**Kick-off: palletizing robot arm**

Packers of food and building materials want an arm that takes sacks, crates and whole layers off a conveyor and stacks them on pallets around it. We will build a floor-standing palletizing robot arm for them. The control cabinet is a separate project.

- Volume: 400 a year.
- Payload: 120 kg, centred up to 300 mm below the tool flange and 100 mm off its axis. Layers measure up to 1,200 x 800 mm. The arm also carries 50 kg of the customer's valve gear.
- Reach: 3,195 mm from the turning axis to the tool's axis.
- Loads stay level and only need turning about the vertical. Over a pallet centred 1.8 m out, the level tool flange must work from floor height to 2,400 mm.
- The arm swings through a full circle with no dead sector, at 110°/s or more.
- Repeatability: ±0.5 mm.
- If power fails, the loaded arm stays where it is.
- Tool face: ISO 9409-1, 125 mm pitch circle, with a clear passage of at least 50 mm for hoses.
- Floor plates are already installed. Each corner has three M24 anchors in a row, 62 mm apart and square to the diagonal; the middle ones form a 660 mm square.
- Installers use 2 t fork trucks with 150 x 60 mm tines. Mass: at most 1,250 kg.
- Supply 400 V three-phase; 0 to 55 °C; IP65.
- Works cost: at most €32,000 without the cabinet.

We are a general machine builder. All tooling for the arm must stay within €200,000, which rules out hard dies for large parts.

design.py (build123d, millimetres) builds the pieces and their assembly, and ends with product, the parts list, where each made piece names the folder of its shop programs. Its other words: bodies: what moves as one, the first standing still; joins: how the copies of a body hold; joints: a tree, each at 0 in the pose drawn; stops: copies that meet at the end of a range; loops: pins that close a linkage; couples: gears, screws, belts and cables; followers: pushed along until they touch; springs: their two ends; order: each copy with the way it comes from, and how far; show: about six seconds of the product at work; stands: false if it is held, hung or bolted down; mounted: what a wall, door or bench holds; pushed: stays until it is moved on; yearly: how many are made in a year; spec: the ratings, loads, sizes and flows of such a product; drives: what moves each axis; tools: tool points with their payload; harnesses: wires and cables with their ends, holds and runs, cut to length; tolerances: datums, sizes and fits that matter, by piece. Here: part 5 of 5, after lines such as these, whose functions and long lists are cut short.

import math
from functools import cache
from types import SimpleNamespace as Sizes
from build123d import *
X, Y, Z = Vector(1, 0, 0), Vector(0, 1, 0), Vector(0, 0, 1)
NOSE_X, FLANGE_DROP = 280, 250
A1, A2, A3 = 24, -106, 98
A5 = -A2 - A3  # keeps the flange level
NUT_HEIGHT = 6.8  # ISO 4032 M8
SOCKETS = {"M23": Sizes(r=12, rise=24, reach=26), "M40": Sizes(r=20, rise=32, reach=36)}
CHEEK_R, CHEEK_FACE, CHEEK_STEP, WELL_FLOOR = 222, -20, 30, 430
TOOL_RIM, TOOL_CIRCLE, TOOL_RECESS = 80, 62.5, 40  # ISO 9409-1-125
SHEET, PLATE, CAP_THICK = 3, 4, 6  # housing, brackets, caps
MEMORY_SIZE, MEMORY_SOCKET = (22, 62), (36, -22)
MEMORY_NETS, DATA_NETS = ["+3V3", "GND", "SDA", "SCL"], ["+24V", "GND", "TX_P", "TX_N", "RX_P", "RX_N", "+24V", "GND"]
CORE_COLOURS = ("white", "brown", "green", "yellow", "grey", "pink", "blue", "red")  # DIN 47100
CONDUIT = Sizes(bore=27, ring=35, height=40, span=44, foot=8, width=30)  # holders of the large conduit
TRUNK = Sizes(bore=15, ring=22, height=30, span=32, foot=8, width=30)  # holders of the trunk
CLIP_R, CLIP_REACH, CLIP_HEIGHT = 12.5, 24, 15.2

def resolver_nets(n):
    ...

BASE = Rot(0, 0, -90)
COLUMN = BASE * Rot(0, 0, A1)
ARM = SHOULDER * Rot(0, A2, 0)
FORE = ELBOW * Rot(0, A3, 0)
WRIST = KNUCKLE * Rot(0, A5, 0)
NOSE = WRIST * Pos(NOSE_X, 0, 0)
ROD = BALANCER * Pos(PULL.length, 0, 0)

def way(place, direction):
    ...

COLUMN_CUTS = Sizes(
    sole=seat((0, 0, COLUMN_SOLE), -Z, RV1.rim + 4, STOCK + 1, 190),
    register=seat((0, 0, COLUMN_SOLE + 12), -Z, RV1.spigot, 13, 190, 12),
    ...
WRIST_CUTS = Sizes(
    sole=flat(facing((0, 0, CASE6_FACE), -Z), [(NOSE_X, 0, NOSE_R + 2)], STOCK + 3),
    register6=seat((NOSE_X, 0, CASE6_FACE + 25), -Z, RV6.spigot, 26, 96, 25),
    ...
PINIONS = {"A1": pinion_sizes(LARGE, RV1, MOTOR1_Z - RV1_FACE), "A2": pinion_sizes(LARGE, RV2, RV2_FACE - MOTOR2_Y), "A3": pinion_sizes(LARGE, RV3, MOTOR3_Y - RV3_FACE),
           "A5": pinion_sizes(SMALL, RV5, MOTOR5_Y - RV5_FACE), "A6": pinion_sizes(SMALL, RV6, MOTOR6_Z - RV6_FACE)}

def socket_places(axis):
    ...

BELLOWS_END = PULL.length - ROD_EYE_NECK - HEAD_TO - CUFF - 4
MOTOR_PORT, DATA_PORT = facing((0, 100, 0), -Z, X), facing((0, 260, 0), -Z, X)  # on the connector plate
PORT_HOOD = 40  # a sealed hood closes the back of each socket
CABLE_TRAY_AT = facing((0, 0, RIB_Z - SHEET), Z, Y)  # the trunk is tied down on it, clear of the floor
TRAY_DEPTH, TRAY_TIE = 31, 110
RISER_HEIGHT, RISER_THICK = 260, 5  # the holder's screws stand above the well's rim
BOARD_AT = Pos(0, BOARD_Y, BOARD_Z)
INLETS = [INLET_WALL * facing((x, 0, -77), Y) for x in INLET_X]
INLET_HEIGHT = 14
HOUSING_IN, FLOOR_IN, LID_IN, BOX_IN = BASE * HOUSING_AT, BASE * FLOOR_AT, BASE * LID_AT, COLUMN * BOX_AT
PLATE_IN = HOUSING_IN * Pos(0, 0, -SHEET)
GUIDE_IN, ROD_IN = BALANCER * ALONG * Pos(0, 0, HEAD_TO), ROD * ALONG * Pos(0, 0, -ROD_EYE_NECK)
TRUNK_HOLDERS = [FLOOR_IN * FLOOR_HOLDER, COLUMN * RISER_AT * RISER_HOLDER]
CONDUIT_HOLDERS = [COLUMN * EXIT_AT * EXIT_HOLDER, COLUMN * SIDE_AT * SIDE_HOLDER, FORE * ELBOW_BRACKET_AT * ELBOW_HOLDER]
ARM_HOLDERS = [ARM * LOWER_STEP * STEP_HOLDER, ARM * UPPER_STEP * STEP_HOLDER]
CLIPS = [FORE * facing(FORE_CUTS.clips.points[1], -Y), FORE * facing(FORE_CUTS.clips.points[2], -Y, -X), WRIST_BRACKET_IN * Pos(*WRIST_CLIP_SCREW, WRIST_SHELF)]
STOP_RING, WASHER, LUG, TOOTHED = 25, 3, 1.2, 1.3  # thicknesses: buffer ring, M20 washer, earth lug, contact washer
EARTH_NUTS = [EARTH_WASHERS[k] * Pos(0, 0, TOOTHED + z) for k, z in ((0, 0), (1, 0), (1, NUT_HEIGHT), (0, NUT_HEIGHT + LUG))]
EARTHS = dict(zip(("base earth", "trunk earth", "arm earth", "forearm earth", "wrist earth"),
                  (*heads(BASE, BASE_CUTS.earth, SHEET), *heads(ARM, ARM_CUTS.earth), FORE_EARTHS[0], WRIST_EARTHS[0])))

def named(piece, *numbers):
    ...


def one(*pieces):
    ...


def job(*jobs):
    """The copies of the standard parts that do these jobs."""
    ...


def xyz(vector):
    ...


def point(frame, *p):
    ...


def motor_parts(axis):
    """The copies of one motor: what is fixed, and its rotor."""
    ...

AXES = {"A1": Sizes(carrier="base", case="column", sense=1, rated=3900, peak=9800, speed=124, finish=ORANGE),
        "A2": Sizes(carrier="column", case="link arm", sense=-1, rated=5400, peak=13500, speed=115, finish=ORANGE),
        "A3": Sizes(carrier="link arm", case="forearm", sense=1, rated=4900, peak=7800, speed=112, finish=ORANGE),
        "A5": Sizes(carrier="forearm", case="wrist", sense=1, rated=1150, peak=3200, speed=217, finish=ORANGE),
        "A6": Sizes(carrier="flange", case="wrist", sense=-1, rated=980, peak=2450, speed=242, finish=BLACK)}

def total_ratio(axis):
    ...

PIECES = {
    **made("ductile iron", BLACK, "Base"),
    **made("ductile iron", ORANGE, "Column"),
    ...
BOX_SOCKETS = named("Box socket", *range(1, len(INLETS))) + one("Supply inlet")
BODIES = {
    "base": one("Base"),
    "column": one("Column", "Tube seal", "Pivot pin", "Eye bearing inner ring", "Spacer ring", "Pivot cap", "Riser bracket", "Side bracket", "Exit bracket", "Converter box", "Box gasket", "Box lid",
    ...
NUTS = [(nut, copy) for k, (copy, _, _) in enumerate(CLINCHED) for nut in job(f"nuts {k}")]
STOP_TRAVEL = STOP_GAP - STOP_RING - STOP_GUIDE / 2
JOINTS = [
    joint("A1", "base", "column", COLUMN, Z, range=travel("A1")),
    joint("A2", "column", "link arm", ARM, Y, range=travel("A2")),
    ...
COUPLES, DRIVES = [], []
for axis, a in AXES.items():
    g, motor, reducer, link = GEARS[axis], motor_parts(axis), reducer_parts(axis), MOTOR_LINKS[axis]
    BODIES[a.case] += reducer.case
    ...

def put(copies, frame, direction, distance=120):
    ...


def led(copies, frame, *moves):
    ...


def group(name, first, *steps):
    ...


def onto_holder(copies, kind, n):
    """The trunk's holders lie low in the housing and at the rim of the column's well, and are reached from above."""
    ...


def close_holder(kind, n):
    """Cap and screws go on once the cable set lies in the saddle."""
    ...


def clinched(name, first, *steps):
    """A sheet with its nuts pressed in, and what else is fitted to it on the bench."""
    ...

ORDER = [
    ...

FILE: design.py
    put(job("elbow bracket", "wrist bracket"), FORE, -Y, 30),
    put(job("arm earth washer", "forearm earth washer", "forearm spare washer", "wrist earth washer", "wrist spare washer"), FORE, -Y, 20),
    put(job("forearm spare", "wrist spare"), FORE, -Y, 30),
    put(job("base earth washer", "trunk earth washer"), BASE, Z, 20),
    group("earth stud", "Earth stud-1", put("Earth nut-2", HOUSING_IN, -Z, 30), put("Contact washer M8-2", HOUSING_IN, Z, 30)),
    clinched("connector housing", "Connector housing-1",
             put("@earth stud", HOUSING_IN, -Z, 40), put("Contact washer M8-1", HOUSING_IN, Z, 30), put("Earth nut-1", HOUSING_IN, Z, 30), put("Earth nut-3", HOUSING_IN, -Z, 30)),
    put("@connector housing", BASE, -X, 340),
    put("Housing cover-2", BASE, -Y, 30),
    put(job("floor right"), BASE, -Y, 30),
    *(onto_holder(named(f"{kind} holder", n), kind, n) for kind, numbers in (("Trunk", (1, 2)), ("Conduit", (1, 2, 3))) for n in numbers),
    # The cable set comes from the bench on its connector plate. It is drawn in wrist end first, through the housing's window, A1 and the link arm, past open holders.
    clinched("connector plate", "Connector plate-1", put(one("Motor connector", "Data connector"), HOUSING_IN, -Z), put(job("ports"), HOUSING_IN, -Z)),
    put("@connector plate", HOUSING_IN, -Z),
    put(job("connector plate"), HOUSING_IN, -Z, 30),
    *(step for kind, n in (("Trunk", 1), ("Trunk", 2), ("Conduit", 1), ("Conduit", 2)) for step in close_holder(kind, n)),
    *(led(f"Arm holder lid-{n}", place, -X * 70, Z * 140) for n, place in enumerate(ARM_HOLDERS, 1)),
    *close_holder("Conduit", 3),
    put(named("Conduit clip", 1, 2, 3), FORE, -Y),
    put(job("clip 1", "clip 2", "clip 3", "arm earth", "forearm earth", "wrist earth"), FORE, -Y, 30),
    {"put": job("base earth", "trunk earth"), "path": [list(way(BASE, move)) for move in (Z * 100, -X * 40, Z * 260)]},
    put("Earth nut-4", HOUSING_IN, Z, 20),
    clinched("lid", "Housing lid-1"),
    led("@lid", LID_IN, -Z * 36, -Y * 200),
    put("Housing cover-1", BASE, Y, 30),
    put(job("floor left", "lid left"), BASE, Y, 30),
    put(job("lid right"), BASE, -Y, 30),
    put("Box gasket-1", BOX_IN, Z, 40),
    put(job("lid spacers"), BOX_IN, Z, 40),
    put("Box lid-1", BOX_IN, Z, 40),
    put(job("box lid"), BOX_IN, Z, 30),
]

# ---------------------------------------------------------------- one palletizing cycle


def reach_to(a1, a2, a3, a6, seconds):
    return {"move": {"A1": a1 - A1, "A2": a2 - A2, "A3": a3 - A3, "A5": -a2 - a3 - A5, "A6": a6}, "seconds": seconds}


SHOW = [reach_to(-50, -75, 100, 0, 1.2), reach_to(-50, -50, 112, 0, 0.8), reach_to(-50, -88, 92, 0, 0.8),  # over the conveyor, down to the load, lift
        reach_to(85, -70, 55, 180, 1.6), reach_to(85, -32, 58, 180, 0.9), reach_to(85, -75, 70, 180, 0.8),  # swing and turn it, set it on the pallet, lift
        reach_to(A1, A2, A3, 0, 1.2)]

# ---------------------------------------------------------------- wiring
# The controller stands in a cabinet of its own, with the five inverters, the brake driver and the stop circuit that cuts both.
# Motor connector: 3 x 400 V for each motor, and 24 V for its brake, in one screened power cable a motor. At 1.35 N m/A the phases carry, rated / peak:
# A1 16 / 39 A, A2 20 / 50 A, A3 18 / 28 A on 70 A contacts and M40 plugs; A5 8 / 22 A, A6 8 / 19 A on the same contacts and 28 A M23 plugs.
# Data connector: 24 V, 0.15 A and RS-422 to the converter board (J6), which makes 5 V and 3.3 V, and reads each motor's
# resolver and temperature sensor through one screened cable of twisted pairs (J1 to J5), and the memory board (J7).
# J6 is a JST XH header and J1 to J5 are JST PH, so the lead that carries 24 V fits no resolver input.
# Each screen ends all round in the metal shells of its plugs. The cable set is made and tested on the bench, with its plugs.
# Earth: the motor connector to the housing's stud and to the base, the base to the link arm, the forearm to the wrist; column, forearm and wrist through their motors.
# No jacketed power cable bears the twist of A1. They end in a sealed boot above the riser's holder, each screen on its earth core, and are crimped to single
# fine-stranded cores. These hang loose and greased in the steel tube and the iron base, which screen them. The holders are closed with the cores straight at A1 = 0.
# The 565 mm that lie along the axis then twist by 330 degrees a metre at most; the thickest core bears 600, and the thin data cable 370.


def direction(frame, *d):
    return xyz(way(frame, Vector(d).normalized()))


def through(frame, *points):
    return [point(frame, *p) for p in points]


def held(copy, place, *middle):
    return {"by": copy, "at": point(place, *middle), "along": direction(place, 1, 0, 0)}


def breakout(body, p, along):
    frame = {"base": BASE, "column": COLUMN, "forearm": FORE, "wrist": WRIST}[body]
    return {"at": point(frame, *p), "along": direction(frame, *along), "body": body}


def covered(cover, *via):
    return {"via": list(via), "cover": cover}


def lug(copy, place, out, size=6):
    return {"on": copy, "by": f"ring M{size}", "at": xyz(place.position), "out": out, "row": direction(place, 0, 0, 1)}


ENDS = {name: {"on": "Connector plate-1", "drawn": f"{name.capitalize()} connector-1", "by": f"heavy-duty {poles}", "amps": amps, "mm2": mm2,
               "at": point(PLATE_IN * place, 0, 0, -PORT_HOOD), "out": direction(HOUSING_IN, 0, 0, 1), "row": direction(HOUSING_IN, 0, 1, 0)}
        for name, place, poles, amps, mm2 in (("motor", MOTOR_PORT, 32, 70, 10), ("data", DATA_PORT, 8, 5, 0.5))}
ENDS["earth"] = lug("Earth nut-1", EARTH_NUTS[0] * Pos(0, 0, NUT_HEIGHT), direction(HOUSING_IN, 0, 1, 0), 8)
LUG_WAYS = (direction(BASE, -1, 0, 0), direction(BASE, -1, 0, 0), direction(ARM, 0, 0, -1), direction(FORE, 1, 0, 0.6), direction(WRIST, 0.3, 0, 1))
ENDS.update({name: lug(job(f"{name} washer")[0], place * Pos(0, 0, TOOTHED), out) for (name, place), out in zip(EARTHS.items(), LUG_WAYS)})
INLET_PLUGS = [{"by": "M12 8", "keyed": "numbered sleeves"}] * len(AXES) + [{"by": "M12 12"}]  # the resolvers' plugs are male; the one that carries 24 V is female
ENDS.update({f"X{n}": {"on": socket, **plug, "at": point(BOX_IN * place, 0, 0, INLET_HEIGHT), "out": direction(BOX_IN * place, 0, 0, 1)}
             for n, (place, socket, plug) in enumerate(zip(INLETS, BOX_SOCKETS, INLET_PLUGS), 1)})
ENDS.update({f"{axis} {kind}": {"on": socket, "by": f"{size} {poles}", "amps": {"M40 6": 70, "M23 6": 28, "M23 12": 7}[f"{size} {poles}"],
                                "at": point(place, SOCKETS[size].reach, 0, SOCKETS[size].rise), "out": direction(place, 1, 0, 0)}
             for axis in AXES for (kind, poles), size, socket, place in zip((("power", 6), ("feedback", 12)), PINIONS[axis].motor.plugs, motor_parts(axis).sockets, socket_places(axis))})
ENDS["riser"] = {"by": "strip", **breakout("column", (0, 0, WELL_FLOOR + RISER_HEIGHT + 30), (0, 0, 1))}
HOLDS = {
    **{f"{kind.lower()} {n}": {**held(f"{kind} holder-{n}", place, 0, 0, h.height), "after": job(f"{kind.lower()} holder {n}")[0]}
       for kind, h, places in (("Trunk", TRUNK, TRUNK_HOLDERS), ("Conduit", CONDUIT, CONDUIT_HOLDERS)) for n, place in enumerate(places, 1)},
    **{f"arm {n}": {**held(f"Arm holder-{n}", place, 0, 0, CONDUIT.height), "after": f"Arm holder lid-{n}"} for n, place in enumerate(ARM_HOLDERS, 1)},
    **{f"clip {n}": held(f"Conduit clip-{n}", place, 0, CLIP_REACH, CLIP_HEIGHT) for n, place in enumerate(CLIPS, 1)},
    "housing": breakout("base", (-435, 0, 82), (1, 0, -0.45)),
    "tray": {"tie": "Cable tray-1", "at": point(BASE * CABLE_TRAY_AT, 0, TRAY_TIE, SHEET - TRAY_DEPTH + TRUNK.bore + 1), "along": direction(BASE, 1, 0, 0)},
    "A2": breakout("column", (35, 255, 830), (0.7, 1, 0.15)),
    "well": breakout("column", (-140, -128, 740), (-1, -0.35, -0.35)),
    "converter": breakout("column", (-370, -75, 665), (-0.7, 0.7, 0.15)),
    "elbow": breakout("forearm", (140, -65, 220), (1, 0.45, 0)),
    "A3": breakout("forearm", (145, 135, -50), (-0.1, 0, -1)),
    "wrist": breakout("wrist", (200, -50, -66), (0, 1, 0)),
}
INLET_LEADS = (235, 215, 195, 180, 145, 135)
RUNS = [
    ["motor", 77, "housing"], ["data", 220, *through(BASE, (-420, 0, 220), (-460, 0, 150)), "housing"],
    ["earth", 250, *through(BASE, (-500, -90, 170), (-470, -30, 130)), "housing"],
    *([name, 215, *through(BASE, (-450, s * 80, 60), (-470, s * 30, 100)), "housing"] for name, s in (("base earth", -1), ("trunk earth", 1))),
    covered("braid", "housing", 75, "trunk 1"),
    covered("sleeve", "trunk 1", 255, *through(BASE, (-230, 0, 44)), "tray"), ["tray", 735, *through(BASE, (-30, 0, 52), (2, 0, 125), (2, 0, 260), (0, 0, 440)), "trunk 2"],
    covered("shrink", "trunk 2", 30, "riser"),
    covered("braid", "riser", 325, *through(COLUMN, (-5, 45, 805), (5, 170, 830)), "A2"), ["A2", 280, *through(COLUMN, (150, 335, 835)), "A2 power"], ["A2", 235, "A2 feedback"],
    covered("braid", "riser", 265, *through(COLUMN, (-20, -25, 785), (-75, -85, 795)), "well"),
    ["well", 220, *through(COLUMN, (-240, -160, 708)), "A1 power"],
    covered("braid", "well", 280, *through(COLUMN, (-300, -115, 655)), "converter"),
    ["converter", 330, *through(COLUMN, (-405, 40, 695), (-345, 120, 675)), "A1 feedback"],
    *(["converter", lead, *through(BOX_IN * place, (0, 0, 105)), f"X{n}"] for n, (place, lead) in enumerate(zip(INLETS, INLET_LEADS), 1)),
    covered("braid", "well", 485, *through(COLUMN, (-290, -120, 610), (-345, -112, 500)), "conduit 1"),
    ["arm 1", 270, *through(ARM, (55, -271, 0), (15, -245, -55), (-20, -205, -70)), "arm earth"],
    ["clip 1", 260, *through(FORE, (370, -165, 50)), "forearm earth"], ["wrist", 160, "wrist earth"],
    covered("conduit 40", "conduit 1", 345, *through(COLUMN, (-290, -325, 430)), "conduit 2",
            740, *through(COLUMN, (90, -345, 445), (260, -330, 480), (350, -295, 610)), "arm 1", 1070, *through(ARM, (600, -320, 0)), "arm 2",
            620, *through(ARM, (1300, -325, 5), (1450, -320, 15), (1555, -215, -10)), "conduit 3"),
    covered("ties", "conduit 3", 60, "elbow"),
    covered("braid", "elbow", 440, *through(FORE, (190, 30, 215), (170, 120, 120)), "A3"),
    ["A3", 305, *through(FORE, (135, 215, -175)), "A3 power"], ["A3", 230, *through(FORE, (128, 195, -160)), "A3 feedback"],
    covered("sleeve", "elbow", 455, *through(FORE, (250, -95, 200), (330, -165, 110)), "clip 1", 572, *through(FORE, (800, -214, 19)), "clip 2",
            340, *through(FORE, (1223, -235, -20)), "clip 3"),
    covered("ties", "clip 3", 185, "wrist"), ["wrist", 255, *through(WRIST, (180, 95, -60)), "A6 power"], ["wrist", 185, "A6 feedback"],
    ["wrist", 470, *through(WRIST, (172, 80, -70), (155, 200, -20), (150, 270, 65)), "A5 power"],
    ["wrist", 400, *through(WRIST, (170, 80, -45), (160, 185, 5), (160, 232, 65)), "A5 feedback"],
]
FEEDS = {"A1": (4, 1.2), "A2": (6, 1.2), "A3": (4, 1.2), "A5": (1.5, 0.7), "A6": (1.5, 0.7)}  # mm2, the brake's amps
NEXT_SIZE = {1: 1, 1.5: 2.5, 4: 6, 6: 10}  # mm2 of the trunk's single cores, fifteen of which lie together under load
TORQUE_CONSTANT, EFFICIENCY = 1.35, 0.85  # N m/A of both motors; of the reducers
PAIRS = "8x0.25 screened twisted-pair torsion robot cable"
CABLES = [{"kind": "8x0.14 screened twisted-pair torsion robot cable", "from": "data", "to": "X6",
           "cores": [[net, str(pin), str(pin), colour, 0.08] for pin, (net, colour) in enumerate(zip(DATA_NETS, CORE_COLOURS), 1)]}]
CORES = []
for n, axis in enumerate(AXES, 1):
    mm2, brake = FEEDS[axis]
    amps = round(AXES[axis].rated / total_ratio(axis) / EFFICIENCY / TORQUE_CONSTANT, 1)
    cores = [(f"{axis}_U", "brown", mm2, amps), (f"{axis}_V", "black", mm2, amps), ("PE", "green-yellow", mm2, 0),
             (f"{axis}_BRAKE+", "red", 1, brake), (f"{axis}_BRAKE-", "blue", 1, brake), (f"{axis}_W", "grey", mm2, amps)]
    CORES += [[net, f"motor.{pin}", f"riser.{pin}", f"{NEXT_SIZE[size]} mm2 {colour} flex 600 V", load] for pin, (net, colour, size, load) in enumerate(cores, 6 * n - 5)]
    CABLES += [{"kind": f"6x{mm2} screened torsion robot cable 600 V", "from": "riser", "to": f"{axis} power",  # the brake's pair has a screen of its own
                "cores": [[net, str(6 * n - 6 + pin), str(pin), f"{colour} {size} mm2", load] for pin, (net, colour, size, load) in enumerate(cores, 1)]},
               {"kind": PAIRS, "from": f"X{n}", "to": f"{axis} feedback",
                "cores": [[net, str(pin), str(pin), colour, 0.02] for pin, (net, colour) in enumerate(zip(resolver_nets(n), CORE_COLOURS), 1)]}]
BONDS = [("motor.31", "earth.1", 6), ("motor.32", "base earth.1", 6), ("trunk earth.1", "arm earth.1", 4), ("forearm earth.1", "wrist earth.1", 4)]
HARNESSES = [
    {"name": "Cable set", "after": "@connector plate", "ends": ENDS, "holds": HOLDS, "runs": RUNS, "cables": CABLES,
     "wires": CORES + [["PE", start, end, f"{mm2} mm2 green-yellow flex"] for start, end, mm2 in BONDS]},
    *({"name": f"Socket lead {n}", "after": job("converter")[0],
       "ends": {"socket": {"on": BOX_SOCKETS[n - 1], "by": "lead", "pitch": 0.6, "at": point(BOX_IN * place, 0, 0, -8), "out": direction(BOX_IN * place, 0, 0, -1), "row": direction(BOX_IN, 1, 0, 0)},
                "board": {"board": "Converter board-1", "ref": f"J{n}", "fitted_in_place": True, "keyed": "each lead reaches only the header in front of its socket"}},
       "runs": [["socket", 50, "board"]],
       "wires": [[net, f"socket.{pin}", f"board.{pin}", f"AWG26 {colour}", 0.08] for pin, (net, colour) in enumerate(zip(nets, CORE_COLOURS), 1)]}
      for n, (place, nets) in enumerate(zip(INLETS, [*map(resolver_nets, range(1, 6)), DATA_NETS]), 1)),
    {"name": "Memory lead", "after": job("memory")[0], "ends": {"converter": {"board": "Converter board-1", "ref": "J7"}, "memory": {"board": "Memory board-1", "ref": "J1"}},
     "runs": [["converter", 80, *through(BOX_IN * BOARD_AT, (MEMORY_SOCKET[0] + 10, MEMORY_SOCKET[1], 50)), "memory"]],
     "wires": [[net, f"converter.{pin}", f"memory.{pin}", f"AWG26 {colour}", 0.01] for pin, (net, colour) in enumerate(zip(MEMORY_NETS, ("red", "black", "green", "yellow")), 1)]},
]

product = {
    "name": "Five-axis palletizing robot arm, 120 kg, 3195 mm reach",
    "yearly": 400,
    "pieces": PIECES,
    "bodies": BODIES,
    "joins": [["Cable tube-1", "Base-1", "press"], ["Pivot pin-1", "Column-1", "press"], ["Tube seal-1", "Column-1", "press"], ["Sleeve seal-1", "Wrist housing-1", "press"],
              ["Eye bearing-1", "Rear eye-1", "press"], ["Eye bearing-2", "Rod eye-1", "press"], ["Eye bearing inner ring-2", "Lever pin-1", "press"],
              ["Stop pin-1", "Link arm-1", "press"], ["Rod wiper-1", "Rod guide-1", "press"],
              ["Stop bush-1", "Trailing stop-1", "press"], ["Stop bush-2", "Trailing stop-1", "press"],
              ["Dowel pin-1", "Tool flange-1", "press"], *([nut, copy, "press"] for nut, copy in NUTS),
              ["Bellows-1", "Rod guide-1", "press"], ["Large bellows clamp-1", "Bellows-1", "clamp"], ["Bellows cuff-1", "Piston rod-1", "press"], ["Small bellows clamp-1", "Bellows cuff-1", "clamp"],
              ["Piston seal-1", "Piston-1", "press"],  # this and the buffer rings are stretched on by hand
              ["Buffer ring-1", "Stop rod-1", "press"], ["Buffer ring-2", "Stop rod-1", "press"],
              *([f"Arm holder lid-{n}", f"Arm holder-{n}", "snap"] for n in (1, 2)),
              ["Gauge dial-1", "Pressure gauge-1", "crimp"], ["Gauge hand-1", "Gauge dial-1", "press"],  # the gauge comes closed from its maker
              ["Rear eye-1", "Cylinder cap-1", "weld"], ["Cylinder cap-1", "Cylinder tube-1", "weld"], ["Cylinder head-1", "Cylinder tube-1", "weld"]],
    "joints": JOINTS,
    "loops": [{"between": ["balancer rod", "link arm"], "at": xyz(ROD.position), "axis": list(way(ROD, Y))}],
    "couples": COUPLES,
    "springs": [{"copy": "Bellows-1", "from": ["balancer cylinder", point(GUIDE_IN, 0, 0, 1)], "to": ["balancer rod", point(GUIDE_IN, 0, 0, BELLOWS_END)]}],  # it only stretches, and carries nothing
    "followers": [{"joint": "trailing stop", "between": one("Trailing stop", "A1 reducer case"), "pushed": True}],
    "stops": [{"joint": "trailing stop", "at": s * STOP_TRAVEL, "between": ["Trailing stop-1", f"Buffer ring-{n}"]} for n, s in ((1, 1), (2, -1))],
    "drives": DRIVES,
    "tools": [{"on": "Tool flange-1", "at": point(NOSE, 0, 0, -FLANGE_DROP), "payload_kg": 120}],
    "tolerances": {name: {"features": [{"at": xyz(bore.at + bore.out * bore.mouth / 2 + X * bore.r), "size": size}]}
                   for name, bore, size in (("Column", COLUMN_CUTS.gear_bearing, "H7"), ("Wrist housing", WRIST_CUTS.gear_bearing, "JS7"))},
    "harnesses": HARNESSES,
    "order": ORDER,
    "show": SHOW,
    "stands": False,
    "mounted": ["Base-1"],
    "spec": {"ip": 65,  # every terminal lies in a sealed plug, hood or box; the connector housing covers only jacketed cables and earth leads
             "grams": 1075000, "volts": 400, "celsius": [0, 55], "ambient": 55, "mates": [["Tool flange-1", "PCD 125"]],
             "loads": [{"in": "Cylinder tube-1", "bar": 290},  # 176 with the link arm upright; this at full stroke, in one quick move at 55 C
                       {"on": "Tool flange-1", "newtons": 5400, "way": [0, 0, -1], "at": point(NOSE, TOOL_CIRCLE + 10, 0, -FLANGE_DROP)}]},
}
